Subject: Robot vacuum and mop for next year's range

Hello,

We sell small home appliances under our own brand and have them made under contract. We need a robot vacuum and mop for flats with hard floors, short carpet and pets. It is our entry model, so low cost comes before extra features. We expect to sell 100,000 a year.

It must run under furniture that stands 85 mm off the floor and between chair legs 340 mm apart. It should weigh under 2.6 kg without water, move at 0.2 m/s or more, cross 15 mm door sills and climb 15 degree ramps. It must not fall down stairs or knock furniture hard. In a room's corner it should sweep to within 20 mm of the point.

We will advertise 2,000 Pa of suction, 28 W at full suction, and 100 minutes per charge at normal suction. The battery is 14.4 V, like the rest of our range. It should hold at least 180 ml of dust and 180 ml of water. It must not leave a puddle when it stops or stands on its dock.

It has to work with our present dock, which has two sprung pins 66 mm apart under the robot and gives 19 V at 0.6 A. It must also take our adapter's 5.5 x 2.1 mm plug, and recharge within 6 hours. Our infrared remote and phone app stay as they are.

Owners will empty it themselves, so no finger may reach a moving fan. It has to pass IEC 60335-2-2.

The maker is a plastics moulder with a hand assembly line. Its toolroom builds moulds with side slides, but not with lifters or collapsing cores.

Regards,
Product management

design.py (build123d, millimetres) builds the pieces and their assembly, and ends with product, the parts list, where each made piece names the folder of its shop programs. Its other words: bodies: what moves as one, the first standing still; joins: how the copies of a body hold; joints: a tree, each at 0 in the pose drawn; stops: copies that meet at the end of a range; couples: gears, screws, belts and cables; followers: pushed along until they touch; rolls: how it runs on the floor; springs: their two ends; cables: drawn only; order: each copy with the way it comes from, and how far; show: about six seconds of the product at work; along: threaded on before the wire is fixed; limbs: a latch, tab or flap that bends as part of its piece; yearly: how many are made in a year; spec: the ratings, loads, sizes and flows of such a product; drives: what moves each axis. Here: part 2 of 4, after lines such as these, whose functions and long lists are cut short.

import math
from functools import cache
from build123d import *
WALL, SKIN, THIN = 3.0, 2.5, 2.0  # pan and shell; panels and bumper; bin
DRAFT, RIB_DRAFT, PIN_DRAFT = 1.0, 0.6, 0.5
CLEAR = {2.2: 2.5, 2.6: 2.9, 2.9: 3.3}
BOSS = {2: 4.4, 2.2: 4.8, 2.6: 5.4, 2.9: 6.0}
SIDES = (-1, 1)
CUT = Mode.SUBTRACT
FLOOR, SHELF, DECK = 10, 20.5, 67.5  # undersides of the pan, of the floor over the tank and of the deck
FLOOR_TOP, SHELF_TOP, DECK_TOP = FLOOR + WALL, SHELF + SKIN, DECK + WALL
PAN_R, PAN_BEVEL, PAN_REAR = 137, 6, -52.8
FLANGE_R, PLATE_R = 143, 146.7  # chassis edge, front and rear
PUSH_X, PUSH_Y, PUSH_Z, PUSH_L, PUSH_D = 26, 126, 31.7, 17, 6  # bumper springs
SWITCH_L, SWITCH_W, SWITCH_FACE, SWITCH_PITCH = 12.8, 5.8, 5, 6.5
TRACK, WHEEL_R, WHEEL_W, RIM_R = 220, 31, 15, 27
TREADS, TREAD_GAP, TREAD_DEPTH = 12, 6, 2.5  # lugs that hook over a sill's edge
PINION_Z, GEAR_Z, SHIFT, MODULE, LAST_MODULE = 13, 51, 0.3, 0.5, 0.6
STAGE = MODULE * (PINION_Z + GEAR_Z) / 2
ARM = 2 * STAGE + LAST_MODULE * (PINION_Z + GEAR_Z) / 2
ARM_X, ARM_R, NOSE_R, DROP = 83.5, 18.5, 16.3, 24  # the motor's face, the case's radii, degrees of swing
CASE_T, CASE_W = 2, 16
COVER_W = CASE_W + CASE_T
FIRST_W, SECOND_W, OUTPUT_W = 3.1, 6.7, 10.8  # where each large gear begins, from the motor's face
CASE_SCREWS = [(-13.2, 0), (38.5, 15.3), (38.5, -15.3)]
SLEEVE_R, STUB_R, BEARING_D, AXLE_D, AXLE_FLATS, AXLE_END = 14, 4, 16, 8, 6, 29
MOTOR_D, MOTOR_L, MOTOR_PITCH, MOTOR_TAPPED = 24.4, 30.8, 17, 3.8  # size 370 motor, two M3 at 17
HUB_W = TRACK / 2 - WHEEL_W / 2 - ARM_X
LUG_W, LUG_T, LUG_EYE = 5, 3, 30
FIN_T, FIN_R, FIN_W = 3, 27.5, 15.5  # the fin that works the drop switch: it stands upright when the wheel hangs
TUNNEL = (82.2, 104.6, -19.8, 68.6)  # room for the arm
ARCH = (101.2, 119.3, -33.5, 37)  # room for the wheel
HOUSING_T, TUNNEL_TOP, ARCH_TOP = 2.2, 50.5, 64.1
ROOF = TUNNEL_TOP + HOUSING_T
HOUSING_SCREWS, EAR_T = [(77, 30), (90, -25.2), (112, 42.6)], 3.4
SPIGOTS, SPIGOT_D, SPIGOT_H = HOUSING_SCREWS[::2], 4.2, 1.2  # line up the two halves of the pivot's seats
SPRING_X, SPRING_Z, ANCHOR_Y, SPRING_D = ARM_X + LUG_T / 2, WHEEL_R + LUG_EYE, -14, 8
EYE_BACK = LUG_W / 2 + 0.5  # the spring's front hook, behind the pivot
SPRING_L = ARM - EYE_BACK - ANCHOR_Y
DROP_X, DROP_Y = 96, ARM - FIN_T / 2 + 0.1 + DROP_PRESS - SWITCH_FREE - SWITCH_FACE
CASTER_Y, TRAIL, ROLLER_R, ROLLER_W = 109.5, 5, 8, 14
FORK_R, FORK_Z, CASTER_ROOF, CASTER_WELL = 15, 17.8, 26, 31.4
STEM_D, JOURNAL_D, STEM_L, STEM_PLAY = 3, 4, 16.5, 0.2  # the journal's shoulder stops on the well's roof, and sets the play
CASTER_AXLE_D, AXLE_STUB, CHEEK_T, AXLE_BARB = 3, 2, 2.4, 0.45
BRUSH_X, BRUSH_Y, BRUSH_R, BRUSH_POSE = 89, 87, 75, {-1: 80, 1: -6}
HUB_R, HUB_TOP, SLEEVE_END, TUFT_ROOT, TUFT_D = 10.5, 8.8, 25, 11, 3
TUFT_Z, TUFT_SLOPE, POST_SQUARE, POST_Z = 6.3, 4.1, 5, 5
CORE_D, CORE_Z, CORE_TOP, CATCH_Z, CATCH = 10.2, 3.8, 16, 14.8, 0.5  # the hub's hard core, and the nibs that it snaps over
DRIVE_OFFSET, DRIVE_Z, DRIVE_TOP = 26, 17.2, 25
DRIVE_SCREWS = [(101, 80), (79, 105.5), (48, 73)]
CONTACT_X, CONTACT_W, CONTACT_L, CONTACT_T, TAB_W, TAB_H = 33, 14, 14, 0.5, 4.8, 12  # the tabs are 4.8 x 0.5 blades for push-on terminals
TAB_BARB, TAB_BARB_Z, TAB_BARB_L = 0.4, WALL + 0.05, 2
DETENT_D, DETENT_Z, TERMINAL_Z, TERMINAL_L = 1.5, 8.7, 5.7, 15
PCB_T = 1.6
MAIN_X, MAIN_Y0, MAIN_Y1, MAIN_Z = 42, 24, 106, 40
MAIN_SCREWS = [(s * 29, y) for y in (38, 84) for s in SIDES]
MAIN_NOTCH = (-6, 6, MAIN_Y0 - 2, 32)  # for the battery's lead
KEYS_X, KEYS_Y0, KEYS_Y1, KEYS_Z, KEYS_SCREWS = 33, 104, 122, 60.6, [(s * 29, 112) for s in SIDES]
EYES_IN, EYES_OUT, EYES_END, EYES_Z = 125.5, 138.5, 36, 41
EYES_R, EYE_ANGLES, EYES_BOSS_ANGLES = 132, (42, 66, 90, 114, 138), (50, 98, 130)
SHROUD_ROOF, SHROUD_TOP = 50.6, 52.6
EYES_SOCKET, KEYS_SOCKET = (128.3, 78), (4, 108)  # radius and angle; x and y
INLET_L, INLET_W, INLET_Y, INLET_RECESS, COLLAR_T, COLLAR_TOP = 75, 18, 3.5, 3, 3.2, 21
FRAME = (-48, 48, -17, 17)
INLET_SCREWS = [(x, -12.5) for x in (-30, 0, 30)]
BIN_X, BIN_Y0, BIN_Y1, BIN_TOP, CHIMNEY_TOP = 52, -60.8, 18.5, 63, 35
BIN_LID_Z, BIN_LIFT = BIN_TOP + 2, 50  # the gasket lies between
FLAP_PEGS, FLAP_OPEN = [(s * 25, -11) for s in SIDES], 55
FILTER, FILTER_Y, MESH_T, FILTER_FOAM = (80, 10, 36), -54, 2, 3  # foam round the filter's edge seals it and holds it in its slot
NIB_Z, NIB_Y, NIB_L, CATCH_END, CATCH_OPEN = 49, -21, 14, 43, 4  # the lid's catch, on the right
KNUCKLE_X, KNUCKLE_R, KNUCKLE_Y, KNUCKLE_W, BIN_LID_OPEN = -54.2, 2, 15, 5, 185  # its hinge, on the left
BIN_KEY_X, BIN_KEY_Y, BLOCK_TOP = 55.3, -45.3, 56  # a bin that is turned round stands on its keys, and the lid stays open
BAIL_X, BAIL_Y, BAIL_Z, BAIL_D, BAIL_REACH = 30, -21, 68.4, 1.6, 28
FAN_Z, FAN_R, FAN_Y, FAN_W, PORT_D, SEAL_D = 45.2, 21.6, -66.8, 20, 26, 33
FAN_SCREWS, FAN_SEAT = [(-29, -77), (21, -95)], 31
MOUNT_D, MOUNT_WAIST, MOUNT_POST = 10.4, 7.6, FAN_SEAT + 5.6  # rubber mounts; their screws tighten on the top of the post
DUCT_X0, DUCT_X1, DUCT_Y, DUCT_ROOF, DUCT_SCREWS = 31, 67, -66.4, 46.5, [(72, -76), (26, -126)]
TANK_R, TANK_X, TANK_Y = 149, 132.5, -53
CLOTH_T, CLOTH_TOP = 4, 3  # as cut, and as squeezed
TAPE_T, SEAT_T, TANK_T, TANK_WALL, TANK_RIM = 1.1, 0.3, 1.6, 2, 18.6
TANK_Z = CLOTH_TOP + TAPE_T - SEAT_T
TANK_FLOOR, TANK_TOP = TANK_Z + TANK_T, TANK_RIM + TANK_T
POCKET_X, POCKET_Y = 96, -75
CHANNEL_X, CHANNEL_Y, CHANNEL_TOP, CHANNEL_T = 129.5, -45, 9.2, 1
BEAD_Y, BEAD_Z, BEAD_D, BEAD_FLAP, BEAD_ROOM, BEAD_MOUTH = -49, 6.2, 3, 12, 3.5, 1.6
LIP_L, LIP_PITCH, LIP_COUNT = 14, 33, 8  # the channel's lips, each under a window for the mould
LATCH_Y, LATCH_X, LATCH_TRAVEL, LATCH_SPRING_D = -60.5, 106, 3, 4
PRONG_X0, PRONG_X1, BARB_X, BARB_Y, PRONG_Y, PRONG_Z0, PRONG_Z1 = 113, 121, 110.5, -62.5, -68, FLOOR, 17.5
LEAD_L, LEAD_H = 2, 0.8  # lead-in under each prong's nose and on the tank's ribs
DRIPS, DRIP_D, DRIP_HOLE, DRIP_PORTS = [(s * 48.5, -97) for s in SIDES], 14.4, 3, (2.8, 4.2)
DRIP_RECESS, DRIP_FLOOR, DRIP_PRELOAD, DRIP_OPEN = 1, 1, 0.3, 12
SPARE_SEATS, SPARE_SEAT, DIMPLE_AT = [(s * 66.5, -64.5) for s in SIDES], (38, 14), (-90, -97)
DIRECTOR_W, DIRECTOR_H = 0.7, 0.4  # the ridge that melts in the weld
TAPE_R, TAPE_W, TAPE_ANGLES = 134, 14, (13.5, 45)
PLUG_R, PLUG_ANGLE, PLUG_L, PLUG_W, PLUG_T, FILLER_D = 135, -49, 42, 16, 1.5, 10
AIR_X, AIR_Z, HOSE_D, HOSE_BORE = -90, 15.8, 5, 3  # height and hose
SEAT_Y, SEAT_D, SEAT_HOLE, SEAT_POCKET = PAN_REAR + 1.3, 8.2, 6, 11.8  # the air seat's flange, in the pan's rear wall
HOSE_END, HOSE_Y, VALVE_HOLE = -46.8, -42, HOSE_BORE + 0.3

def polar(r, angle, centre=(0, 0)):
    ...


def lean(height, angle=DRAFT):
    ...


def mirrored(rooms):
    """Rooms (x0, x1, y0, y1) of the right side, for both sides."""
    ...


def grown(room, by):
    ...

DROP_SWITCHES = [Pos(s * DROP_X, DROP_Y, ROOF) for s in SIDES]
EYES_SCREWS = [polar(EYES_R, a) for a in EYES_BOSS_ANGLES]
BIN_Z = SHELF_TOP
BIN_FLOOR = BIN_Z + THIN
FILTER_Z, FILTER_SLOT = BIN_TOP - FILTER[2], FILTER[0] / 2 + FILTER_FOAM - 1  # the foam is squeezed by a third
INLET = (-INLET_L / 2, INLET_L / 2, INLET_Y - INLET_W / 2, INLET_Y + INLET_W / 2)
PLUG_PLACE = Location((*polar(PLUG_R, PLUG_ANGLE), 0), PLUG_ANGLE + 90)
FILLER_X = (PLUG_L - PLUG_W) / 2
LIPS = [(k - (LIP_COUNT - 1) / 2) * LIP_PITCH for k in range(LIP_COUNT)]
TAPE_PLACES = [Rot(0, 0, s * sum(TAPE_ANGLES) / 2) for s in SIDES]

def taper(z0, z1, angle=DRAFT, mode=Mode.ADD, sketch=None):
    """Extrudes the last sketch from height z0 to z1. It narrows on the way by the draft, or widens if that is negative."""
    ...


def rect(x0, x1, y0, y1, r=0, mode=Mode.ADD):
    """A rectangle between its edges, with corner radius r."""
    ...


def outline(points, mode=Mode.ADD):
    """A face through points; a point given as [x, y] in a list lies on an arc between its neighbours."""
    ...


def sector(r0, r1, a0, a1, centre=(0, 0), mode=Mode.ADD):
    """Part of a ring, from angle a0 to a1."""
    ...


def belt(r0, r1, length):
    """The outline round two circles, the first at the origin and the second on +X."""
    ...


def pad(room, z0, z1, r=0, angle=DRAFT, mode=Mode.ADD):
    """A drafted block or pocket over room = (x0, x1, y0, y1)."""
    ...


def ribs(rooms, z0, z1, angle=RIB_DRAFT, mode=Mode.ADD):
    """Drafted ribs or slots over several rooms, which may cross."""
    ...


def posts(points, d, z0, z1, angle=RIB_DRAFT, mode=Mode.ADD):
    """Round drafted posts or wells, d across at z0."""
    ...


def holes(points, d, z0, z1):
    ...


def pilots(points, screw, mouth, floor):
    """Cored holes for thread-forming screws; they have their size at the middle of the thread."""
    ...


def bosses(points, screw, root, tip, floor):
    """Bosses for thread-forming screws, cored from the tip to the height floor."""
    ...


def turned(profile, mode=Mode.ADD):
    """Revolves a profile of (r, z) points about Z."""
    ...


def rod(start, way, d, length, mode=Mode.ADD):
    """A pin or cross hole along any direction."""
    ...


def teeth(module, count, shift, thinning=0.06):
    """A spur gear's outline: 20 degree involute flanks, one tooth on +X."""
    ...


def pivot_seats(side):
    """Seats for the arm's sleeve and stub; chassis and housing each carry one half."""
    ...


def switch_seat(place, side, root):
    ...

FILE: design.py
@cache
def make_contact():
    """A charging plate with two barbed tabs, about the middle of its upper face."""
    r = CONTACT_T
    with BuildPart() as contact:
        with BuildSketch(Plane.YZ):
            rect(-CONTACT_L / 2, CONTACT_L / 2, -r, 2 * TAB_H, 2 * r)
            rect(r - CONTACT_L / 2, CONTACT_L / 2 - r, 0, 2 * TAB_H - r, r, CUT)
            rect(-CONTACT_L, CONTACT_L, TAB_H, 3 * TAB_H, mode=CUT)
        extrude(amount=TAB_W / 2, both=True)
        pad((-CONTACT_W / 2, CONTACT_W / 2, 1.5 - CONTACT_L / 2, CONTACT_L / 2 - 1.5), -r, 0, angle=0)
        with BuildSketch(*[Plane.XZ.offset(s * (CONTACT_L - r) / 2) for s in SIDES]):
            outline([(-TAB_W / 2 - TAB_BARB, TAB_BARB_Z), (TAB_W / 2 + TAB_BARB, TAB_BARB_Z), (TAB_W / 2, TAB_BARB_Z + TAB_BARB_L), (-TAB_W / 2, TAB_BARB_Z + TAB_BARB_L)])
        extrude(amount=r / 2, both=True)
        rod((0, -CONTACT_L, DETENT_Z), (0, 1, 0), DETENT_D, 2 * CONTACT_L, CUT)  # for the terminal's detent
    return contact.part


LIP_T = 1.2
LIP = (INLET[0] + 1, INLET[1] - 1, FRAME[2] + 1.6, INLET[2] + LIP_T)


@cache
def make_inlet_frame():
    top = FLOOR + INLET_RECESS
    with BuildPart() as frame:
        pad(FRAME, top, FLOOR, 3)
        with BuildSketch():
            rect(INLET[0], INLET[1], INLET[2], INLET[3] + 0.3)
        taper(top, FLOOR, -35, CUT)
        pad((INLET[0] - 3, INLET[1] + 3, INLET[2] - 3, INLET[2]), FLOOR, top, angle=0)
        pad((LIP[0] - 0.3, LIP[1] + 0.3, FRAME[2] - 1, INLET[2] + 1), top - LIP_T + 0.15, top, angle=0, mode=CUT)
        posts(INLET_SCREWS, 4.6, FLOOR + 1, top, 0)
        holes(INLET_SCREWS, CLEAR[2.6], FLOOR, top)
    return frame.part


@cache
def make_inlet_lip():
    top = FLOOR + INLET_RECESS
    with BuildPart() as lip:
        pad((LIP[0], LIP[1], FRAME[2], LIP[3]), top - LIP_T, top, angle=0)
        pad((LIP[0], LIP[1], INLET[2], LIP[3]), top - LIP_T, 1, angle=RIB_DRAFT)
        holes(INLET_SCREWS, 4.8, top - LIP_T, top)
    return lip.part


# Wheel modules. Arm pieces have X from the pivot to the axle, and Z outward from the motor's face.
def arch(room, top, r):
    with BuildPart() as body:
        pad(room, WHEEL_R, top)
        fillet(faces().sort_by(Axis.Z)[-1].edges().filter_by(Axis.X), r)
    return body.part


@cache
def housing_skin():
    with BuildPart() as skin:
        pad(grown(TUNNEL, HOUSING_T), WHEEL_R, ROOF, 1 + HOUSING_T)
        add(arch(grown(ARCH, HOUSING_T), ARCH_TOP + HOUSING_T, WHEEL_R + HOUSING_T))
    return skin.part


SLOT_END = ARM - lean(ROOF - WHEEL_R, DROP) - LUG_W / 2 / math.cos(math.radians(DROP))
ANCHOR = (SPRING_X - 1.7, SPRING_X + 1.7, ANCHOR_Y - 0.5, ANCHOR_Y + 3.2)  # the beak that takes the spring's rear hook
ANCHOR_Z = SPRING_Z - 2.7


@cache
def make_wheel_housing(side):
    x0, x1, y0, y1 = ANCHOR
    with BuildPart() as housing:
        add(housing_skin())
        with BuildSketch():
            with Locations(*HOUSING_SCREWS):
                RectangleRounded(7.6, 7.6, 2.5)
        taper(WHEEL_R, WHEEL_R + EAR_T, RIB_DRAFT)
        pad(TUNNEL, WHEEL_R, TUNNEL_TOP, 1, mode=CUT)
        add(arch(ARCH, ARCH_TOP, WHEEL_R), mode=CUT)
        holes(HOUSING_SCREWS, CLEAR[2.6], WHEEL_R, WHEEL_R + EAR_T)
        posts(SPIGOTS, SPIGOT_D + 0.1, WHEEL_R, WHEEL_R + SPIGOT_H + 0.2, 5, CUT)
        pivot_seats(1)
        # The arm's upper stop, and the slot whose rear end is its lower stop
        pad((ARM_X + CASE_W - 1.5, ARM_X + COVER_W - 0.2, -4, 4), TUNNEL_TOP, WHEEL_R + ARM_R, angle=0)
        pad((ARM_X - 0.6, ARM_X + LUG_T + 0.6, SLOT_END, ARM + LUG_W / 2 + 0.4), TUNNEL_TOP - 1, ROOF, angle=0, mode=CUT)
        # Opening for the fin, and the seat of the switch that it presses
        pad((ARM_X - 0.6, ARM_X + FIN_W + 0.6, DROP_Y + SWITCH_FACE + 0.2, ARM + 13.3), TUNNEL_TOP - 1, ROOF, angle=0, mode=CUT)
        switch_seat(DROP_SWITCHES[1], 1, ROOF - 4.4)
        # Spring anchor: a post, and a beak with a pin, over a window for the mould
        pad((x0 - 0.3, x1 + 0.3, y0 - 5, y0), ROOF, SPRING_Z + 2.6, angle=RIB_DRAFT)
        pad((x0, x1, y0 - 1, y1), ANCHOR_Z, SPRING_Z - 0.5, angle=0)
        pad((x0, x1, y1 - 2.3, y1), SPRING_Z - 0.5, SPRING_Z + 2.6, 0.6, 0)
        pad((x0 - 0.2, x1 + 0.2, y0, y1 + 0.2), TUNNEL_TOP - 1, ROOF, angle=0, mode=CUT)
        if side < 0:
            mirror(about=Plane.YZ, mode=Mode.REPLACE)
    return housing.part


PINS, PIN_D, PIN_W = [(STAGE, 0), (2 * STAGE, 0)], 2, 1
MOTOR_SCREWS = [(0, s * MOTOR_PITCH / 2) for s in SIDES]


@cache
def make_gear_case(side):
    with BuildPart() as case:
        with BuildSketch():
            belt(NOSE_R, ARM_R, ARM)
        taper(0, CASE_W, RIB_DRAFT)
        with BuildSketch():
            belt(NOSE_R - CASE_T, ARM_R - CASE_T, ARM)
        taper(CASE_T, CASE_W, -RIB_DRAFT, CUT)
        bosses(CASE_SCREWS, 2.2, CASE_T, CASE_W, CASE_T + 1)
        # Sleeve round the motor, which is the inner pivot
        turned([(12.4, 0), (12.5, -5), (SLEEVE_R - 0.1, -5), (SLEEVE_R, -1), (15.4, -1), (15.4, 0)])
        holes([(0, 0)], 6.5, 0, CASE_T)
        holes(MOTOR_SCREWS, 3.3, 0, CASE_T)
        # Seats for the pins and for the output gear
        posts(PINS[:1], 4.6, CASE_T, FIRST_W - 0.1)
        posts(PINS[1:], 4.6, CASE_T, SECOND_W - 0.1)
        holes(PINS, PIN_D - 0.03, PIN_W, CASE_W)
        posts([(ARM, 0)], 9.6, CASE_T, 6)
        posts([(ARM, 0)], 6.2, 6, 3, mode=CUT)
        holes([(ARM, 0)], 4, CASE_T - 0.5, 3)
        # Lug with an eye for the spring, and the fin for the drop switch
        up = -side
        with BuildSketch():
            rect(-LUG_W / 2, LUG_W / 2, up * (NOSE_R - 1), up * LUG_EYE)
            with Locations((EYE_BACK / 2, up * LUG_EYE)):
                SlotCenterToCenter(EYE_BACK, LUG_W)
            with Locations((EYE_BACK - 0.15, up * LUG_EYE)):
                Circle(0.9, mode=CUT)
        taper(0, LUG_T, RIB_DRAFT)
        with BuildSketch():
            with Locations(Location((0, 0), up * (90 + DROP))):
                rect(NOSE_R - 1, FIN_R, -FIN_T / 2, FIN_T / 2)
        taper(0, FIN_W, RIB_DRAFT)
    return case.part


@cache
def make_gear_cover():
    shoulder = TUNNEL[1] - 0.3 - ARM_X
    with BuildPart() as cover:
        with BuildSketch():
            belt(NOSE_R, ARM_R, ARM)
        taper(CASE_W, COVER_W, 0)
        holes(CASE_SCREWS, CLEAR[2.2], CASE_W, COVER_W)
        # Outer pivot
        posts([(0, 0)], 11, COVER_W, shoulder)
        posts([(0, 0)], 2 * STUB_R, shoulder, shoulder + 3)
        posts([(0, 0)], 5, CASE_W, shoulder + 1.2, DRAFT, CUT)
        # Seat for the 688 bearing
        posts([(ARM, 0)], BEARING_D + 4.2, COVER_W, CASE_W + 6.5, DRAFT)
        posts([(ARM, 0)], BEARING_D + 0.4, CASE_W, CASE_W + 5, mode=CUT)
        with BuildSketch():  # six crush ribs grip it
            for k in range(6):
                sector(BEARING_D / 2 - 0.045, BEARING_D / 2 + 0.5, 60 * k - 6, 60 * k + 6, (ARM, 0))
        taper(CASE_W, CASE_W + 5, 0)
        posts([(ARM, 0)], BEARING_D + 0.9, CASE_W, CASE_W + 0.6, 45, CUT)
        holes([(ARM, 0)], 14, CASE_W, CASE_W + 6.5)
        # Seats for the pins
        posts(PINS[:1], 4.6, CASE_W, OUTPUT_W - 0.2)
        posts(PINS[1:], 4.6, CASE_W, CASE_W - 0.3)
        posts(PINS, PIN_D + 0.06, PIN_W + 16.1, OUTPUT_W - 1, -PIN_DRAFT, CUT)
    return cover.part


@cache
def make_pinion():
    with BuildPart() as pinion:
        with BuildSketch():
            teeth(MODULE, PINION_Z, SHIFT)
            Circle(0.97, mode=CUT)  # pressed on the knurled 2 mm shaft
        extrude(amount=4)
    return pinion.part


@cache
def make_cluster(width, module, length):
    """A 51-tooth gear with a 13-tooth pinion on it."""
    with BuildPart() as gear:
        with BuildSketch():
            teeth(MODULE, GEAR_Z, -SHIFT)
        extrude(amount=width)
        with BuildSketch():
            Circle(10)
            Circle(4.8, mode=CUT)
        taper(width - 1.2, width, 0, CUT)
        with BuildSketch():
            teeth(module, PINION_Z, SHIFT)
        taper(width, length, 0)
        holes([(0, 0)], PIN_D + 0.1, 0, length)
    return gear.part


def make_first_gear():
    return make_cluster(3, MODULE, OUTPUT_W - 0.4 - FIRST_W)


def make_second_gear():
    return make_cluster(3.4, LAST_MODULE, CASE_W - 0.4 - SECOND_W)


def axle_flats(gap=0):
    Circle(AXLE_D / 2 - 0.02 + gap)
    Rectangle(2 * AXLE_D, AXLE_FLATS + 2 * gap, mode=Mode.INTERSECT)


@cache
def make_output_gear():
    face = OUTPUT_W + 4.5
    with BuildPart() as gear:
        with BuildSketch():
            teeth(LAST_MODULE, GEAR_Z, -SHIFT)
        taper(OUTPUT_W, face, 0)
        with BuildSketch():
            Circle(12)
            Circle(5, mode=CUT)
        taper(face - 2.2, face, 0, CUT)
        turned([(0, 3.1), (2.7, 3.1), (2.97, 3.4), (3.1, OUTPUT_W), (4.8, OUTPUT_W), (4.8, CASE_W), (AXLE_D / 2, CASE_W), (AXLE_D / 2, CASE_W + 5), (0, CASE_W + 5)])
        with BuildSketch():
            axle_flats()
        taper(CASE_W + 5, AXLE_END, RIB_DRAFT)
        posts([(0, 0)], 3.6, 3, CASE_W + 1, mode=CUT)
        pilots([(0, 0)], 2.9, AXLE_END, CASE_W)
    return gear.part


WEB_W, FLANGE_W = AXLE_END + 0.2, HUB_W + 1.4


def tyre_seat(stretch=0, mode=Mode.ADD):
    """The rim with its six keys."""
    with BuildSketch() as seat:
        Circle(RIM_R * (1 - stretch))
        with PolarLocations(RIM_R, 6):
            Rectangle(1.8, 2.4)
    taper(FLANGE_W, HUB_W + WHEEL_W, RIB_DRAFT, mode, seat.sketch)


@cache
def make_wheel_hub():
    outer = HUB_W + WHEEL_W
    with BuildPart() as hub:
        posts([(0, 0)], 2 * RIM_R + 2.4, HUB_W, FLANGE_W, 0)
        tyre_seat()
        posts([(0, 0)], 2 * RIM_R - 4.4, HUB_W, WEB_W, DRAFT, CUT)
        with BuildSketch():
            Circle(RIM_R - 2.4)
            Circle(5.6, mode=CUT)
            with PolarLocations(15, 6):
                Rectangle(24, 1.6, mode=CUT)
        taper(WEB_W + 2, outer, 0, CUT)
        holes([(0, 0)], 7.6, WEB_W + 2, outer)
        turned([(0, CASE_W + 5), (5.1, CASE_W + 5), (5.2, CASE_W + 7), (6, CASE_W + 7.6), (6.1, WEB_W), (0, WEB_W)])
        with BuildSketch():
            axle_flats(0.05)
        taper(CASE_W + 5, WEB_W, RIB_DRAFT, CUT)
        holes([(0, 0)], CLEAR[2.9], WEB_W, outer)  # the flats carry the torque, and the thread-forming screw locks itself
    return hub.part


TYRE_MID = (FLANGE_W + HUB_W + WHEEL_W) / 2


@cache
def make_tyre():
    outer = HUB_W + WHEEL_W
    with BuildPart() as tyre:
        turned([(0, FLANGE_W), (WHEEL_R - 0.8, FLANGE_W), (WHEEL_R - 0.1, FLANGE_W + 0.8), (WHEEL_R, TYRE_MID), (WHEEL_R - 0.1, outer - 0.8), (WHEEL_R - 0.8, outer), (0, outer)])
        tyre_seat(0.025, CUT)
        for edge in (FLANGE_W, outer):  # the gaps run right across, so that a straight edge can enter, and miss the rim's keys
            with BuildSketch():
                with PolarLocations(WHEEL_R, TREADS, 180 / TREADS):
                    Rectangle(2 * TREAD_DEPTH, TREAD_GAP)
            taper(TYRE_MID, edge, -DRAFT, CUT)
    return tyre.part


# Caster
CHEEK_X = ROLLER_W / 2 + 0.3


@cache
def keyhole(reach=FORK_R + 1):
    """The axle's seat. It is rigid above and behind, where the loads go; a slit makes a spring finger of its front."""
    r = AXLE_STUB / 2 + 0.05
    barb, slit, top = AXLE_STUB - AXLE_BARB - r, polar(r, 55), FORK_Z - ROLLER_R - 1.2
    with BuildPart() as way:
        with BuildSketch(Plane((0, -TRAIL, ROLLER_R), x_dir=(0, 1, 0), z_dir=(1, 0, 0))):
            outline([(-r - 1, -4), (-r, -1.6), (-r, 0), [0, r], slit, (slit[0], top), (slit[0] + 1, top), (slit[0] + 1, 1.2),
                     (r, 0.4), (r, -0.3), (barb, -1.1), (barb, -1.3), (barb + 1.2, -4)])
        extrude(amount=reach, both=True)
    return way.part


@cache
def make_caster_fork():
    hub, axle, finger = JOURNAL_D / 2 + 1.7, (-TRAIL, ROLLER_R), 3.1 - TRAIL
    with BuildPart() as fork:
        turned([(0, FORK_Z), (FORK_R - 1.5, FORK_Z), (FORK_R - 1.4, 11), (FORK_R - 0.2, 11), (FORK_R, FORK_Z), (FORK_R, FORK_Z + 2), (hub + 0.1, FORK_Z + 2), (hub, CASTER_ROOF), (0, CASTER_ROOF)])
        holes([(0, 0)], JOURNAL_D + 0.2, FORK_Z, CASTER_ROOF)
        with BuildPart():
            with BuildSketch(Plane.YZ):
                outline([(-10.5, FORK_Z), polar(3.4, 192, axle), [*polar(3.4, 250, axle)], polar(3.4, 320, axle), (finger, ROLLER_R - 1), (finger + 0.2, FORK_Z)])
            extrude(amount=FORK_R, both=True)
            ribs(mirrored([(CHEEK_X, CHEEK_X + CHEEK_T, -20, 20)]), FORK_Z, 0, mode=Mode.INTERSECT)
        add(keyhole(), mode=CUT)
    return fork.part


@cache
def make_caster_roller():
    half, bore = ROLLER_W / 2, CASTER_AXLE_D / 2 + 0.1
    with BuildPart() as roller:
        side = [(ROLLER_R - 1.5, half), (5.2, half), (5, 1), (bore + 1.7, 1), (bore + 1.5, half), (bore, half)]
        turned([*side, *[(r, -z) for r, z in reversed(side)], [ROLLER_R, 0]])
    return roller.part


AXLE_HALF = [(CASTER_AXLE_D / 2, CHEEK_X - 0.2), (AXLE_STUB / 2, CHEEK_X), (AXLE_STUB / 2, CHEEK_X + CHEEK_T - 0.2), (AXLE_STUB / 2 - 0.2, CHEEK_X + CHEEK_T), (0, CHEEK_X + CHEEK_T)]
AXLE_PROFILE = [*[(r, -z) for r, z in reversed(AXLE_HALF)], *AXLE_HALF]


@cache
def make_caster_axle():
    """Smooth under the roller; its stubs snap into the fork, so that it pulls out by hand for cleaning."""
    with BuildPart() as axle:
        turned(AXLE_PROFILE)
    return axle.part


SHOULDER = CASTER_ROOF - FORK_Z + STEM_PLAY
STEM_HEAD = [(0, -1.2), (2.9, -1.2), (3.2, -0.9), (3.2, 0), (JOURNAL_D / 2, 0), (JOURNAL_D / 2, SHOULDER), (STEM_D / 2, SHOULDER),
             (STEM_D / 2, STEM_L - 0.4), (STEM_D / 2 - 0.3, STEM_L), (0, STEM_L)]


@cache
def make_caster_stem():
    with BuildPart() as stem:
        turned(STEM_HEAD)
    return stem.part


# Side brushes
TUFT_PLACES = [Rot(0, 0, a) * Pos(0, 0, TUFT_Z) * Rot(0, TUFT_SLOPE, 0) for a in (0, 120, 240)]


@cache
def core_body():
    """What the rubber is moulded round: a barrel with four lobes that key it."""
    with BuildPart() as body:
        posts([(0, 0)], CORE_D, CORE_Z, FLOOR)
        with BuildSketch():
            with PolarLocations(0, 2, 45, 180):
                RectangleRounded(CORE_D + 5, 3.6, 0.6)
        taper(CORE_Z, CORE_Z + 1.5, 0)
    return body.part


FINGER_X, FINGER_T = POST_SQUARE / 2 + 0.05, 1
CATCH_WINDOW = (-CORE_D, CORE_D, -1.4, 1.4), CATCH_Z - 2, CATCH_Z


@cache
def make_brush_core():
    """A square socket takes the torque, and two fingers snap over the post's nibs."""
    with BuildPart() as core:
        add(core_body())
        pad((-FINGER_X, FINGER_X, -FINGER_X, FINGER_X), POST_Z, FLOOR, angle=-PIN_DRAFT, mode=CUT)
        ribs(mirrored([(FINGER_X + 0.05, FINGER_X + FINGER_T + 0.1, -2.6, 2.6)]), FLOOR, CORE_TOP, PIN_DRAFT)
        pad(*CATCH_WINDOW, angle=0, mode=CUT)
    return core.part


@cache
def make_brush_hub():
    waist = TUFT_Z - lean(HUB_R, TUFT_SLOPE)
    with BuildPart() as hub:
        turned([(0, 2.2), [5.5, 2.6], (HUB_R - 1, 3.8), (HUB_R, waist), (HUB_R - 0.4, HUB_TOP), (0, HUB_TOP)])
        for place in TUFT_PLACES:
            start, way = (place * Pos(8, 0, 0)).position, place.x_axis.direction
            rod(start, way, 5, SLEEVE_END - 8)
            rod(start + way * (TUFT_ROOT - 8), way, TUFT_D, SLEEVE_END, CUT)
        with BuildSketch():
            Circle(8)
            Circle(CORE_D / 2 + 1.2, mode=CUT)
        taper(HUB_TOP, TUFT_Z, mode=CUT)
        add(core_body(), mode=CUT)
    return hub.part


@cache
def make_tuft():
    """Nylon bristles, bound at the root and fanning out along +X."""
    # The tips are heat-set 5 mm lower, and the floor bends them up to this
    strands, neck, spread = 7, SLEEVE_END + 1, 9.6
    width = lambda x: TUFT_D - 0.6 + (spread - TUFT_D + 0.6) * (x - neck) / (BRUSH_R - neck)
    fan = [(neck - 1, -width(neck) / 2)]
    for k in range(strands):
        across, fork = (k + 0.5) / strands - 0.5, 44 + 7 * (k % 3)
        fan += [(BRUSH_R - k % 2, across * spread - 0.4), (BRUSH_R - k % 2, across * spread + 0.4)]
        fan += [(fork, (across + 0.5 / strands) * width(fork))] if k < strands - 1 else [(neck - 1, width(neck) / 2)]
    with BuildPart() as tuft:
        rod((TUFT_ROOT, 0, 0), (1, 0, 0), TUFT_D, neck + 1 - TUFT_ROOT)
        with BuildSketch():
            outline(fan)
        extrude(amount=0.85, both=True)
    return tuft.part


@cache
def make_disc(outer, inner, thick):
    """Seals and washers that are cut from sheet."""
    with BuildPart() as disc:
        with BuildSketch():
            Circle(outer / 2)
            Circle(inner / 2, mode=CUT)
        extrude(amount=thick)
    return disc.part


def make_felt_washer():
    return make_disc(19, CORE_D + 0.2, 1)


# Bin and air path
BIN = (-BIN_X, BIN_X, BIN_Y0, BIN_Y1)
FOAM_T = 3  # as cut; a third is squeezed out in place


def make_port_seal():
    return make_disc(SEAL_D, PORT_D, FOAM_T)


@cache
def make_inlet_seal():
    with BuildPart() as seal:
        with BuildSketch():
            rect(*grown(INLET, COLLAR_T), 6)
            rect(*INLET, 3, CUT)
        extrude(amount=FOAM_T)
    return seal.part


@cache
def make_bin_gasket():
    """Runs round the rim, and across the top of the filter."""
    with BuildPart() as gasket:
        with BuildSketch():
            rect(*BIN, 5)
            rect(*grown(BIN, -THIN - 0.2), 2.8, CUT)
            rect(-FILTER_SLOT - 2.3, FILTER_SLOT + 2.3, BIN_Y0, FILTER_Y + 3)
        extrude(amount=FOAM_T)
    return gasket.part


@cache
def make_battery_pad():
    with BuildPart() as foam:
        with BuildSketch():
            RectangleRounded(60, 40, 3)
        extrude(amount=2)
    return foam.part


KNUCKLE_PINS = [NIB_Y + s * KNUCKLE_Y for s in SIDES]  # where tub and lid meet on each pin
LUG_HOLE, KNUCKLE_HOLE = PIN_D - 0.02, PIN_D + 0.2  # for ISO 8745 pins: the grooved half bites in the lug, the lid turns on the smooth half

@cache
def make_bin():
    half, front = FILTER[0] / 2, FILTER_Y + FILTER[1] + MESH_T
    with BuildPart() as tub:
        pad(BIN, BIN_TOP, BIN_Z, 5)
        pad(grown(BIN, -THIN), BIN_TOP, BIN_FLOOR, 5 - THIN, mode=CUT)
        # Chimney over the inlet, and pegs for its flap
        pad(grown(INLET, 1.6), CHIMNEY_TOP, BIN_FLOOR, 4.6, -DRAFT)
        pad(INLET, CHIMNEY_TOP, BIN_Z, 3, -DRAFT, CUT)
        with BuildSketch():
            for x, y in FLAP_PEGS:
                rect(x - 0.8, x + 0.8, y - 3, INLET[2] - 1)
                rect(x - 3, x + 3, y - 0.8, y + 0.8)
        taper(CHIMNEY_TOP, BIN_FLOOR, -RIB_DRAFT)
        posts(FLAP_PEGS, 3.1, CHIMNEY_TOP, BIN_FLOOR, -RIB_DRAFT)
        posts(FLAP_PEGS, 3.1, CHIMNEY_TOP, CHIMNEY_TOP + 2.5, 0)
        # Slot for filter and mesh, with a plenum behind it
        with BuildSketch():
            for s in SIDES:
                rect(s * FILTER_SLOT, s * (FILTER_SLOT + 2), BIN_Y0 + 1.2, front + 2.2)
                rect(s * (half - 3), s * (FILTER_SLOT + 1), front + 0.1, front + 2.2)
                rect(s * (half - 1.2), s * (FILTER_SLOT + 1), BIN_Y0 + 1.2, FILTER_Y - 0.1)
        taper(BIN_FLOOR, BIN_TOP, RIB_DRAFT)
        rod((0, BIN_Y0 - 1, FAN_Z), (0, 1, 0), PORT_D, 5, CUT)
        # Keys, off centre, so that the bin goes in one way only
        ribs(mirrored([(BIN_X - 1.5, BIN_KEY_X, BIN_KEY_Y - 1.2, BIN_KEY_Y + 1.2)]), BIN_TOP, BIN_FLOOR)
        # Nib for the lid's catch, and lugs for its hinge
        with BuildSketch(Plane.XZ.offset(-NIB_Y)):
            outline([(BIN_X - 1, NIB_Z), (BIN_X + 1, NIB_Z), (BIN_X + 1, NIB_Z + 0.8), (BIN_X - 0.3, NIB_Z + 3), (BIN_X - 1, NIB_Z + 3)])
        extrude(amount=NIB_L / 2, both=True)
        inner, outer = KNUCKLE_X + KNUCKLE_R, KNUCKLE_X - KNUCKLE_R
        for s, y in zip(SIDES, KNUCKLE_PINS):
            with BuildSketch(Plane.XZ.offset(-y)):
                outline([(inner, BIN_TOP), (inner, BIN_LID_Z), [KNUCKLE_X, BIN_LID_Z + KNUCKLE_R], (outer, BIN_LID_Z), (outer, BIN_TOP - 1),
                         (1 - BIN_X, BIN_TOP - 3), (1 - BIN_X, BIN_TOP)])
                with Locations((KNUCKLE_X, BIN_LID_Z)):
                    Circle(LUG_HOLE / 2, mode=CUT)
            extrude(amount=-s * KNUCKLE_W)
    return tub.part


CATCH_X, CATCH_T = BIN_X + 1.9, 1.6


@cache
def make_bin_lid():
    top, tab = BIN_LID_Z + THIN, CATCH_X
    with BuildPart() as lid:
        pad(BIN, BIN_LID_Z, top, 5, 0)
        with BuildSketch():  # lip inside the rim, clear of the filter's slot
            rect(*grown(BIN, -THIN - 0.2), 3)
            rect(*grown(BIN, -THIN - 1.6), 1.6, CUT)
            rect(-FILTER_SLOT - 2.8, FILTER_SLOT + 2.8, BIN_Y0, FILTER_Y, mode=CUT)
        taper(BIN_LID_Z, BIN_TOP - 2.5)
        # Catch; a fingertip bends it out by its end
        pad((BIN_X - 1, tab + CATCH_T, NIB_Y - NIB_L / 2 - 2, NIB_Y + NIB_L / 2 + 2), BIN_LID_Z, top, angle=0)
        pad((tab, tab + CATCH_T, NIB_Y - NIB_L / 2, NIB_Y + NIB_L / 2), BIN_LID_Z, CATCH_END, angle=PIN_DRAFT)
        pad((BIN_X + 0.1, tab + 0.1, NIB_Y - 5.2, NIB_Y + 5.2), BIN_LID_Z, top, angle=0, mode=CUT)
        with BuildSketch(Plane.XZ.offset(-NIB_Y)):
            outline([(tab + 0.5, NIB_Z - 0.05), (BIN_X + 0.3, NIB_Z - 0.05), (BIN_X + 0.3, NIB_Z - 0.6), (tab + 0.2, NIB_Z - 3.4), (tab + 0.5, NIB_Z - 3.4)])
        extrude(amount=5, both=True)
        for s, y in zip(SIDES, KNUCKLE_PINS):
            # Knuckles of the hinge
            with BuildSketch(Plane.XZ.offset(s * 0.2 - y)):
                with Locations((KNUCKLE_X, BIN_LID_Z)):
                    Circle(KNUCKLE_R)
                    rect(0, 3, 0, THIN)
                    Circle(KNUCKLE_HOLE / 2, mode=CUT)
            extrude(amount=s * (KNUCKLE_W - 0.2))
            # Lugs for the handle
            with BuildSketch(Plane.YZ.offset(s * (BAIL_END + 3))):
                outline([(BAIL_Y + 2.4, top), (BAIL_Y + 2.2, BAIL_Z), [BAIL_Y, BAIL_Z + 2.2], (BAIL_Y - 2.2, BAIL_Z), (BAIL_Y - 2.4, top)])
            extrude(amount=1.2, both=True)
        rod((-BAIL_X, BAIL_Y, BAIL_Z), (1, 0, 0), BAIL_D + 0.25, 2 * BAIL_X, CUT)
        with BuildSketch():  # fingers that keep the flap on its pegs
            with Locations(*FLAP_PEGS):
                Rectangle(6, 1.8)
        taper(BIN_LID_Z, CHIMNEY_TOP + 2.7, RIB_DRAFT)
        mesh = FILTER_Y + FILTER[1] + MESH_T / 2
        ribs(mirrored([(15, 30, mesh - 0.7, mesh + 0.7)]), BIN_LID_Z, BIN_TOP + 0.1)  # keep the mesh down
        for s in SIDES:  # the wire's ends stop on these, and its bow rests on those
            pad((s * (BAIL_END - 1.6), s * (BAIL_END - 0.2), BAIL_Y - 2, BAIL_Y + 2), top, BAIL_Z + 1)
            pad((-5, 5, BAIL_Y + s * BAIL_REACH - 1, BAIL_Y + s * BAIL_REACH + 1), top, BAIL_Z - BAIL_D / 2)
    return lid.part


BAIL_BEND, BAIL_END = 3, BAIL_X - 7.5


@cache
def make_handle():
    with BuildPart() as handle:
        with BuildLine():
            FilletPolyline((-BAIL_END, 0), (-BAIL_X, 0), (-BAIL_X, -BAIL_REACH), (BAIL_X, -BAIL_REACH), (BAIL_X, 0), (BAIL_END, 0), radius=BAIL_BEND)
        with BuildSketch(Plane.YZ.offset(-BAIL_END)):
            Circle(BAIL_D / 2)
        sweep()
    return handle.part


FLAP = (INLET[0] - 1.6, INLET[1] + 1.6, FLAP_PEGS[0][1] - 4.8, INLET[3] + 1.4)


@cache
def make_flap():
    with BuildPart() as flap:
        with BuildSketch():
            rect(*FLAP, 3)
            with Locations(*FLAP_PEGS):
                Circle(1.45, mode=CUT)
        extrude(amount=1)
    return flap.part


@cache
def make_exhaust_duct():
    with BuildPart() as duct:
        with BuildSketch():
            rect(DUCT_X0, DUCT_X1, DUCT_Y, -160, 4)
            Circle(PLATE_R - 0.6, mode=Mode.INTERSECT)
            with Locations(*DUCT_SCREWS):
                SlotOverall(14, 7.6)
        taper(DUCT_ROOF, DUCT_ROOF + 2, 0)
        holes(DUCT_SCREWS, CLEAR[2.6], DUCT_ROOF, DUCT_ROOF + 2)
        with BuildSketch():
            rect(DUCT_X0, DUCT_X1, DUCT_Y, -160, 4)
            rect(DUCT_X0 + 2, DUCT_X1 - 2, DUCT_Y - 2, -170, 2, CUT)
            rect(DUCT_X0 - 1, DUCT_X0 + 4.5, DUCT_Y + 1, FAN_Y - FAN_W - 0.4, mode=CUT)  # takes the fan's spout
            Circle(PLATE_R - 0.6, mode=Mode.INTERSECT)
        taper(DUCT_ROOF, SHELF_TOP + 0.1, RIB_DRAFT)
    return duct.part


@cache
def make_fan_mount():
    with BuildPart() as mount:
        bore, waist, flange = BOSS[2.6] / 2, MOUNT_WAIST / 2, MOUNT_D / 2
        turned([(bore, 0), (flange, 0), (flange, 2), (waist, 2), (waist, 4), (waist + 0.9, 4), (waist + 0.6, 6), (bore, 6)])
    return mount.part


# Water tank
def tank_outline(inset=0, mode=Mode.ADD):
    with BuildSketch() as plan:
        Circle(TANK_R - inset)
        rect(inset - TANK_X, TANK_X - inset, TANK_Y - inset, -160, mode=Mode.INTERSECT)
        fillet(vertices().group_by(Axis.Y)[-1], 2.6 - inset)
    add(plan.sketch, mode=mode)


def side_room(side, x0, x1, y0, y1):
    return side * x0, side * x1, y0, y1


def tape_outline(gap=0):
    """Symmetric about -Y."""
    span = TAPE_ANGLES[1] - TAPE_ANGLES[0]
    SlotArc(Edge.make_circle(TAPE_R, start_angle=270 - span / 2, end_angle=270 + span / 2), TAPE_W + 2 * gap)


DRIP_SEAT, DRIP_CROWN, DRIP_RIM = TANK_Z + DRIP_RECESS, -1.3, DRIP_PRELOAD - 0.7


@cache
def make_tank_base():
    inner, roof = POCKET_X + TANK_WALL, CHANNEL_TOP - CHANNEL_T
    along_bead = lambda x0, x1, wide: (x0, x1, BEAD_Y - wide / 2, BEAD_Y + wide / 2)
    with BuildPart() as base:
        with BuildSketch():
            tank_outline()
        taper(TANK_Z, TANK_FLOOR, 0)
        with BuildSketch():
            tank_outline()
            tank_outline(TANK_WALL, CUT)
            for s in SIDES:  # dry pockets for the latches
                rect(*side_room(s, POCKET_X, inner, TANK_Y - 1, POCKET_Y))
                rect(*side_room(s, POCKET_X, 128, POCKET_Y, POCKET_Y + TANK_WALL))
            with Locations((0, -136.5)):  # post that carries the top
                Rectangle(8, 8)
                Rectangle(11, 1.4)
                Rectangle(5, 5, mode=CUT)
        taper(TANK_FLOOR, TANK_RIM, RIB_DRAFT)
        # Channel that the cloth's bead slides into from either end, over lips narrower than the bead
        pad((-CHANNEL_X, CHANNEL_X, TANK_Y - 1, CHANNEL_Y), TANK_Z, CHANNEL_TOP)
        pad(along_bead(-TANK_X, TANK_X, BEAD_ROOM), TANK_Z, roof, mode=CUT)
        with BuildSketch():
            for x in LIPS:
                rect(*along_bead(x - LIP_L / 2, x + LIP_L / 2, BEAD_ROOM + 1))
            rect(*along_bead(-TANK_X, TANK_X, BEAD_MOUTH), mode=CUT)
        taper(TANK_Z, TANK_Z + CHANNEL_T, 0)
        ribs([along_bead(x - LIP_L / 2, x + LIP_L / 2, BEAD_ROOM) for x in LIPS], TANK_Z + CHANNEL_T, CHANNEL_TOP, -DRAFT, CUT)
        ribs(mirrored([(39, 41, TANK_Y - 1, CHANNEL_Y - 0.3)]), CHANNEL_TOP, CHANNEL_TOP + 0.4, DRAFT)
        # Shallow seats in the underside
        with BuildSketch() as seat:
            tape_outline(1)
        with BuildSketch():
            add([place * seat.sketch for place in TAPE_PLACES])
            with Locations(*SPARE_SEATS):
                SlotOverall(*SPARE_SEAT)
        taper(TANK_Z, TANK_Z + SEAT_T, 0, CUT)
        # Seats of the drip valves, each with a hole for the stem and two ports
        posts(DRIPS, DRIP_D + 4.4, TANK_FLOOR, DRIP_SEAT + DRIP_FLOOR, 45)
        holes(DRIPS, DRIP_D + 1.6, TANK_Z, DRIP_SEAT)
        with BuildSketch():
            for at in DRIPS:
                with Locations(at):
                    Circle(DRIP_HOLE / 2)
                for middle in (0, 180):
                    sector(*DRIP_PORTS, middle - 60, middle + 60, at)
        taper(DRIP_SEAT, DRIP_SEAT + DRIP_FLOOR, 0, CUT)
        rod((AIR_X, TANK_Y + 1, AIR_Z), (0, -1, 0), VALVE_HOLE, 4, CUT)
        # Latch guides, spring seats, and notches for button and prong
        for s in SIDES:
            pad(side_room(s, LATCH_X, 127, LATCH_Y - 6.8, LATCH_Y - 5.3), TANK_FLOOR, TANK_FLOOR + 3)
            for t in SIDES:
                pad(side_room(s, inner - 1, LATCH_X - LATCH_TRAVEL, LATCH_Y + t * 2.2, LATCH_Y + t * 3.6), TANK_FLOOR, 11, angle=RIB_DRAFT)
            pad(side_room(s, TANK_X - 3, TANK_X + 1, LATCH_Y - 3.2, LATCH_Y + 3.2), TANK_FLOOR, TANK_RIM, angle=-RIB_DRAFT, mode=CUT)
            pad(side_room(s, BARB_X - 0.25, PRONG_X1 + 0.25, TANK_Y - 3, TANK_Y + 1), PRONG_Z0 - 0.15, TANK_RIM, angle=-RIB_DRAFT, mode=CUT)
    return base.part


def air_channel(width):
    """The channel that follows the tank's straight edge."""
    with BuildLine(mode=Mode.PRIVATE) as path:
        FilletPolyline((-84, TANK_Y - 4), (-78, TANK_Y - 4), (-70, TANK_Y - 10), (70, TANK_Y - 10), (78, TANK_Y - 4), (84, TANK_Y - 4), radius=6)
    SlotArc(path.wire(), width)


def wet_outline(inset, mode=Mode.ADD):
    """The wall round the water, which leaves out the latches' pockets."""
    with BuildSketch() as plan:
        Circle(TANK_R - inset)
        rect(-160, 160, TANK_Y - inset, -160, mode=Mode.INTERSECT)
        for s in SIDES:
            rect(*side_room(s, POCKET_X + TANK_WALL - inset, 160, POCKET_Y + TANK_WALL - inset, 0), mode=CUT)
    add(plan.sketch, mode=mode)


@cache
def make_tank_top():
    seat = TANK_TOP - PLUG_T
    with BuildPart() as top:
        with BuildSketch():
            tank_outline(0.15)
        taper(TANK_RIM, TANK_TOP, 0)
        with BuildSketch():  # lip that places it for the weld
            sector(TANK_R - TANK_WALL - 1.3, TANK_R - TANK_WALL - 0.1, 214, 326)
            rect(-60, 60, TANK_Y - TANK_WALL - 1.3, TANK_Y - TANK_WALL - 0.1)
        taper(TANK_RIM, TANK_RIM - 1.5)
        with BuildSketch():  # energy director, as moulded: it melts into the rim
            wet_outline((TANK_WALL - DIRECTOR_W) / 2)
            wet_outline((TANK_WALL + DIRECTOR_W) / 2, CUT)
        taper(TANK_RIM, TANK_RIM - DIRECTOR_H, 35)
        with BuildSketch():
            air_channel(3)
            with Locations(DIMPLE_AT):
                Circle(2.5)
        taper(TANK_TOP - 0.6, TANK_TOP, 0, CUT)
        # Filler, sunk for its plug
        with BuildSketch():
            with Locations(PLUG_PLACE):
                SlotOverall(PLUG_L + 2.6, PLUG_W + 2.6)
        taper(TANK_RIM, seat - TANK_T)
        with BuildSketch():
            with Locations(PLUG_PLACE):
                SlotOverall(PLUG_L + 0.5, PLUG_W + 0.5)
        taper(seat, TANK_TOP, 0, CUT)
        holes([PLUG_PLACE * Pos(FILLER_X, 0)], FILLER_D, seat - TANK_T, seat)
        # Ribs that bear on the prongs and keep the latch springs down
        nose, sole = TANK_Y - 0.3, PRONG_Z1 + 0.15
        for s in SIDES:
            pad(side_room(s, PRONG_X0 + 3, PRONG_X1 - 3, PRONG_Y, nose), TANK_RIM, sole)
            with BuildSketch(Plane.YZ.offset(s * PRONG_X0)):
                outline([(nose, sole), (nose, sole + LEAD_H), (nose - LEAD_L, sole)])
            extrude(amount=s * (PRONG_X1 - PRONG_X0), mode=CUT)
            pad(side_room(s, POCKET_X + TANK_WALL + 0.3, LATCH_X - LATCH_TRAVEL - 0.4, LATCH_Y - 0.8, LATCH_Y + 0.8), TANK_RIM, TANK_FLOOR + LATCH_SPRING_D + 0.3, angle=RIB_DRAFT)
    return top.part


@cache
def make_latch():
    """About its inner end, on the tank's floor; the button points to +X."""
    stop, tall = TANK_X - TANK_WALL - LATCH_X, TANK_RIM - TANK_FLOOR - 0.25
    with BuildPart() as latch:
        pad((0, stop, -5, 5), 0, 2.6, 0.8, 0)
        pad((0, PRONG_X0 - 0.3 - LATCH_X, -1.8, 1.8), 0, tall, angle=RIB_DRAFT)
        pad((stop - 4, stop + 5, -3, 3), 0, tall, 1, RIB_DRAFT)
        pad((stop - 2.4, stop + 3.4, -1.4, 1.4), 0, tall - 1.8, 0.5, RIB_DRAFT, CUT)
    return latch.part


@cache
def make_plug():
    with BuildPart() as plug:
        with BuildSketch():
            SlotOverall(PLUG_L, PLUG_W)
        extrude(amount=PLUG_T)
        posts([(FILLER_X, 0)], FILLER_D + 0.6, 0, -4, 2)
        posts([(FILLER_X, 0)], FILLER_D - 3.6, -4, 0, 2, CUT)
        pad((-PLUG_L / 2 - 1, 2 - PLUG_L / 2, -5, 5), 0, 0.6, angle=0, mode=CUT)  # for a fingernail
    return plug.part


@cache
def make_drip_valve():
    """An umbrella valve, about the middle of its seat, and drawn as moulded: its rim is bent down when it is fitted.
    It holds about 0.012 bar, so each short pulse of the pump drives out its own volume of water, about 2 ml a minute in all."""
    floor, stem, rim = DRIP_FLOOR, DRIP_HOLE / 2 + 0.1, DRIP_D / 2
    with BuildPart() as valve:
        turned([(0, DRIP_CROWN), (2.3, DRIP_CROWN), (rim, DRIP_RIM), (rim, DRIP_PRELOAD), (rim - 0.4, DRIP_PRELOAD), (2.3, -0.4), (2.3, 0),
                (stem, 0), (stem, floor), (2.2, floor), (2.2, floor + 0.5), (1, floor + 2), (0, floor + 2)])
    return valve.part


@cache
def make_cloth():
    """Flat; the ribs of its pile are knitted into the fabric."""
    with BuildPart() as cloth:
        with BuildSketch():
            Circle(TANK_R - 1)
            rect(1 - TANK_X, TANK_X - 1, CHANNEL_Y, -160, mode=Mode.INTERSECT)
            fillet(vertices().group_by(Axis.Y)[0], 20)
            fillet(vertices().group_by(Axis.Y)[-1], 2)
        extrude(amount=CLOTH_T)
    return cloth.part


@cache
def make_tape():
    """An arc of hook tape, which grips the cloth's looped back."""
    with BuildPart() as tape:
        with BuildSketch():
            tape_outline()
        extrude(amount=TAPE_T)
    return tape.part


@cache
def make_bead():
    """A bead on a web, with a flap that is sewn to the cloth's leading edge."""
    with BuildPart() as bead:
        with BuildSketch(Plane.YZ):
            with Locations((BEAD_Y, BEAD_Z)):
                Circle(BEAD_D / 2)
            rect(BEAD_Y - 0.45, BEAD_Y + 0.45, CLOTH_TOP, BEAD_Z)
            rect(CHANNEL_Y - BEAD_FLAP, CHANNEL_Y, CLOTH_TOP, TANK_Z - 0.1)
        extrude(amount=CHANNEL_X - 1, both=True)
    return bead.part


@cache
def make_air_seat():
    """About the back of its flange. A cone leads the tank's spigot into its bore, and the hose goes on its tail."""
    wall, root, neck = PAN_REAR + WALL - SEAT_Y, HOSE_END - SEAT_Y, SEAT_HOLE / 2 + 0.05
    bore, tail = HOSE_BORE / 2 - 0.15, HOSE_BORE / 2 + 0.2
    with BuildPart() as seat:
        turned([(2.5, -1.1), (SEAT_D / 2, -1.1), (SEAT_D / 2, 0), (neck, 0), (neck, wall + 0.1), (neck + 0.55, wall + 0.1), (neck + 0.55, wall + 0.6), (HOSE_D / 2, root),
                (tail, root), (tail, root + 3.5), (tail - 0.2, root + 4.2), (0.8, root + 4.2), (0.8, root - 0.6), (bore, root - 1.2), (bore, 0.3)])
    return seat.part


# Bare boards and the sensors' shroud
def board(screws):
    """Gives the sketched outline its thickness and screw holes."""
    extrude(amount=PCB_T)
    holes(screws, 2.8, 0, PCB_T)


@cache
def make_main_board():
    with BuildPart() as pcb:
        with BuildSketch():
            rect(-MAIN_X, MAIN_X, MAIN_Y0, MAIN_Y1, 2)
            rect(*MAIN_NOTCH, 1.5, CUT)
        board(MAIN_SCREWS)
    return pcb.part


@cache
def make_button_board():
    with BuildPart() as pcb:
        with BuildSketch():
            rect(-KEYS_X, KEYS_X, KEYS_Y0, KEYS_Y1, 2)
        board(KEYS_SCREWS)
    return pcb.part


@cache
def make_sensor_board():
    with BuildPart() as pcb:
        with BuildSketch():
            sector(EYES_IN, EYES_OUT, EYES_END, 180 - EYES_END)
        board(EYES_SCREWS)
    return pcb.part


@cache
def make_shroud():
    """Stands on the sensor board, and keeps each emitter's light from its receiver."""
    foot = EYES_Z + PCB_T
    with BuildPart() as shroud:
        with BuildSketch():
            sector(EYES_IN - 2, EYES_OUT, EYES_END, 180 - EYES_END)
        taper(SHROUD_ROOF, SHROUD_TOP, 0)
        with BuildSketch():
            sector(EYES_IN - 2, EYES_IN - 0.2, EYES_END, 180 - EYES_END)
            for angle in EYE_ANGLES:
                with Locations(Location((0, 0), angle)):
                    for across in (-6.8, 0, 6.8):
                        rect(EYES_IN - 1, EYES_OUT - 0.5, across - 0.7, across + 0.7)
        taper(SHROUD_ROOF, foot)
        posts(EYES_SCREWS, BOSS[2.6], foot, SHROUD_ROOF, -DRAFT)
        posts(EYES_SCREWS, CLEAR[2.6], foot, SHROUD_TOP, -DRAFT, CUT)
        with BuildSketch():  # for the board's plug
            sector(EYES_IN + 0.2, EYES_IN + 6, EYES_SOCKET[1] - 4.5, EYES_SOCKET[1] + 4.5)
        taper(SHROUD_ROOF, SHROUD_TOP, 0, CUT)
    return shroud.part


# Springs, as tubes of their fitted length: wire, outside diameter, active coils, free length, fitted length.
# 0.26 N/mm and 8.2 N give 4.8 N at the wheel. With initial tension and rated thrust that is still under the 7.7 N that it carries without the tank.
WHEEL_SPRING = (0.7, SPRING_D, 24, 31, SPRING_L)
BUMPER_SPRING = (0.4, PUSH_D, 7, 20, PUSH_L)
LATCH_SPRING = (0.4, LATCH_SPRING_D, 5, 10, LATCH_X - POCKET_X - TANK_WALL)


def coil(wire, outer, coils, free, fitted):
    return make_disc(outer, outer - 2 * wire, fitted)


def make_wheel_spring():
    return coil(*WHEEL_SPRING)


def make_bumper_spring():
    return coil(*BUMPER_SPRING)


def make_latch_spring():
    return coil(*LATCH_SPRING)


# Bought parts and units, to catalogue sizes
@cache
def make_screw(d, length, point=0.8):
    """A cross-recessed pan head screw; it bears at z = 0."""
    head, high = {3: (2.8, 2.4)}.get(d, (0.95 * d, 0.83 * d))
    tip = 0.1 * d if point > 0.5 else 0.38 * d
    with BuildPart() as screw:
        turned([(0, -length), (tip, -length), (d / 2, point * d - length), (d / 2, 0), (head, 0), (head, 0.5 * high), [0.88 * head, 0.8 * high], (0.65 * head, high), (0, high)])
        with BuildSketch():
            Rectangle(d, 0.22 * d)
            Rectangle(0.22 * d, d)
        taper(0.45 * high, high, 0, CUT)
    return screw.part


@cache
def make_pin(d, length, edge=0.2):
    """Dowel pins, disc magnets and cord."""
    with BuildPart() as pin:
        turned([(0, 0), (d / 2 - edge, 0), (d / 2, edge), (d / 2, length - edge), (d / 2 - edge, length), (0, length)])
    return pin.part


@cache
def make_wheel_motor():
    """Can, end cap and Hall board of a size 370 motor; its face is at z = 0."""
    r = MOTOR_D / 2
    with BuildPart() as can:
        turned([(1.05, 1.5), (3.17, 1.5), (3.17, 0), (r - 0.6, 0), (r, -0.6), (r, -MOTOR_L), (4, -MOTOR_L), (4, -MOTOR_L - 1), (11, -MOTOR_L - 1), (11, -MOTOR_L - 2.4), (1.05, -MOTOR_L - 2.4)])
        turned([(0, -4), (8.4, -4), (8.4, 4 - MOTOR_L), (0, 4 - MOTOR_L)], CUT)
        holes(MOTOR_SCREWS, 3, 0, -MOTOR_TAPPED)
        pad((-10.5, -7.6, -2, 2), -MOTOR_L - 2.4, -MOTOR_L - 5.4, angle=0)  # Hall sensor
        pad((7.6, 11, -5.5, 5.5), -MOTOR_L - 2.4, -MOTOR_L - 6.4, angle=0)  # six-way socket
    return can.part


@cache
def make_wheel_rotor():
    """Armature, shaft and the encoder's magnet disc."""
    tail = -MOTOR_L - 3
    with BuildPart() as rotor:
        turned([(0, 6.6), (1, 6.6), (1, -4.2), (8, -4.2), (8, 4.2 - MOTOR_L), (1, 4.2 - MOTOR_L), (1, tail), (7, tail), (7, tail - 2.5), (0, tail - 2.5)])
    return rotor.part


@cache
def make_brush_drive(side):
    """A flat spur gearbox with a size 500 motor, about its output."""
    ears = [(x - BRUSH_X, y - BRUSH_Y) for x, y in DRIVE_SCREWS]
    motor = (-DRIVE_OFFSET, 0)
    with BuildPart() as drive:
        with BuildSketch():
            with Locations(motor):
                belt(16.5, 9.1, DRIVE_OFFSET)
        taper(DRIVE_Z, DRIVE_TOP, 0)
        with BuildSketch():
            for (x, y), (u, v) in zip(ears, ((0, 0), (-18, 6), motor)):
                SlotCenterPoint(((x + u) / 2, (y + v) / 2), (x, y), 6)
        taper(DRIVE_TOP - 2, DRIVE_TOP, 0)
        holes(ears, CLEAR[2.6], DRIVE_Z, DRIVE_TOP)
        posts([motor], 32, DRIVE_TOP, DRIVE_TOP + 19.5, 0)
        posts([motor], 7, DRIVE_TOP + 19.5, DRIVE_TOP + 21, 0)
        posts([(0, 0)], CORE_D + 2.8, FLOOR + 0.3, DRIVE_Z, 0)
        holes([(0, 0)], CORE_D + 0.6, FLOOR, CORE_TOP + 0.4)
        holes([(0, 0)], 7.1, FLOOR, DRIVE_TOP - 2)
        holes([(0, 0)], 16, DRIVE_Z + 2, DRIVE_Z + 5.2)
        if side < 0:
            mirror(about=Plane.YZ, mode=Mode.REPLACE)
    return drive.part


@cache
def make_brush_shaft():
    half = POST_SQUARE / 2
    with BuildPart() as shaft:
        posts([(0, 0)], 7, CORE_TOP + 0.2, DRIVE_TOP - 2.1, 0)
        posts([(0, 0)], 15.4, DRIVE_Z + 2.1, DRIVE_Z + 5.1, 0)
        pad((-half, half, -half, half), POST_Z, CORE_TOP + 0.2, angle=0)
        chamfer(faces().sort_by(Axis.Z)[0].edges(), 0.5)
        with BuildSketch(Plane.XZ):  # nibs: 10 N snaps a brush on, and 20 N pulls it off
            nib = [(half, CATCH_Z - 1.9), (half + CATCH, CATCH_Z - 0.8), (half + CATCH, CATCH_Z - 0.4), (half, CATCH_Z)]
            outline(nib + [(-x, z) for x, z in reversed(nib)])
        extrude(amount=1.2, both=True)
    return shaft.part


FAN_PLACE = Plane((0, FAN_Y, FAN_Z), x_dir=(1, 0, 0), z_dir=(0, -1, 0)).location


@cache
def make_fan():
    """Volute and motor of the blower, about its axis; air enters at z = 0 and leaves along +X."""
    ear = FAN_SEAT + 2 - FAN_Z
    with BuildPart() as fan:
        posts([(0, 0)], 2 * FAN_R, 0, FAN_W, 0)
        pad((0, DUCT_X0 + 3, -FAN_R, -0.5), 2.2, FAN_W, angle=0)
        posts([(0, 0)], 28, FAN_W, FAN_W + 18, 0)
        for x, y in FAN_SCREWS:
            along, out = FAN_Y - y, math.copysign(1, x)
            with BuildSketch(Plane((0, ear, 0), x_dir=(1, 0, 0), z_dir=(0, 1, 0))):
                rect(x - out * 14, x + out * 6, -along - 6, -along + 6, 3)
                with Locations((x, -along)):
                    Circle(MOUNT_WAIST / 2, mode=CUT)
            extrude(amount=2)
        holes([(0, 0)], 2 * FAN_R - 3, 1.5, FAN_W - 1.5)
        pad((0, DUCT_X0 + 4, 1.5 - FAN_R, -2), 3.6, FAN_W - 1.5, angle=0, mode=CUT)
        holes([(0, 0)], PORT_D - 2, 0, 1.5)
        holes([(0, 0)], 3.1, FAN_W - 2, FAN_W + 16)
        holes([(0, 0)], 14, FAN_W + 3, FAN_W + 13)
    return fan.part


@cache
def make_impeller():
    """Turns anticlockwise about Z, with its blades swept back."""
    with BuildPart() as impeller:
        turned([(0, 8), (2.5, 8), [6, 13.5], (12, 15.6), (18.5, 15.6), (18.5, 16.8), (1.5, 16.8), (1.5, FAN_W + 3.1), (6.7, FAN_W + 3.1), (6.7, FAN_W + 12.9), (1.5, FAN_W + 12.9), (1.5, FAN_W + 15.9), (0, FAN_W + 15.9)])
        with BuildSketch():
            with PolarLocations(0, 7):
                outline([polar(9, 0), [*polar(14, -26)], polar(18.3, -48), polar(18.3, -44), [*polar(14, -21)], polar(9.6, 4)])
        taper(3.5, 16, 0)
        turned([(PORT_D / 2 - 1, 2.2), (PORT_D / 2, 2.2), (18.5, 3.2), (18.5, 4.2), (PORT_D / 2 - 1, 3.6)])
    return impeller.part


@cache
def make_filter():
    """Pleats in a frame, with two stay bars; Y is the way of the air."""
    length, deep, high = FILTER
    pleats = 18
    step = (length - 4) / pleats / 2
    folds = [(2 - length / 2 + k * step, 1.2 + (deep - 3) * (k % 2)) for k in range(2 * pleats + 1)]
    with BuildPart() as pack:
        with BuildSketch():
            outline(folds + [(x, y + 1) for x, y in reversed(folds)])
            for s in SIDES:
                rect(s * (length / 2 - 2.2), s * length / 2, 0, deep)
        extrude(amount=high)
        for z0, z1 in ((0, 1.6), (high - 1.6, high)):
            pad((-length / 2, length / 2, 0, deep), z0, z1, angle=0)
        for z in (0.22 * high, 0.78 * high):
            pad((-length / 2, length / 2, deep - 1.2, deep), z - 0.6, z + 0.6, angle=0)
    return pack.part


@cache
def make_filter_seal():
    """Foam tape round the filter's sides and foot; it stands out in front, and grips the mesh."""
    length, deep, high = FILTER
    with BuildPart() as seal:
        with BuildSketch(Plane.XZ):
            rect(-length / 2 - FILTER_FOAM, length / 2 + FILTER_FOAM, -FILTER_FOAM, high)
            rect(-length / 2, length / 2, 0, high, mode=CUT)
        extrude(amount=-deep - MESH_T)
    return seal.part


@cache
def make_mesh():
    length, high = FILTER[0] + 0.4, FILTER[2]
    with BuildPart() as mesh:
        with BuildSketch(Plane.XZ):
            rect(-length / 2, length / 2, 0, high)
            with Locations((0, high / 2)):
                with GridLocations(6.2, 6.6, 12, 5):
                    Rectangle(5.2, 5.6, mode=CUT)
        extrude(amount=-MESH_T)
    return mesh.part
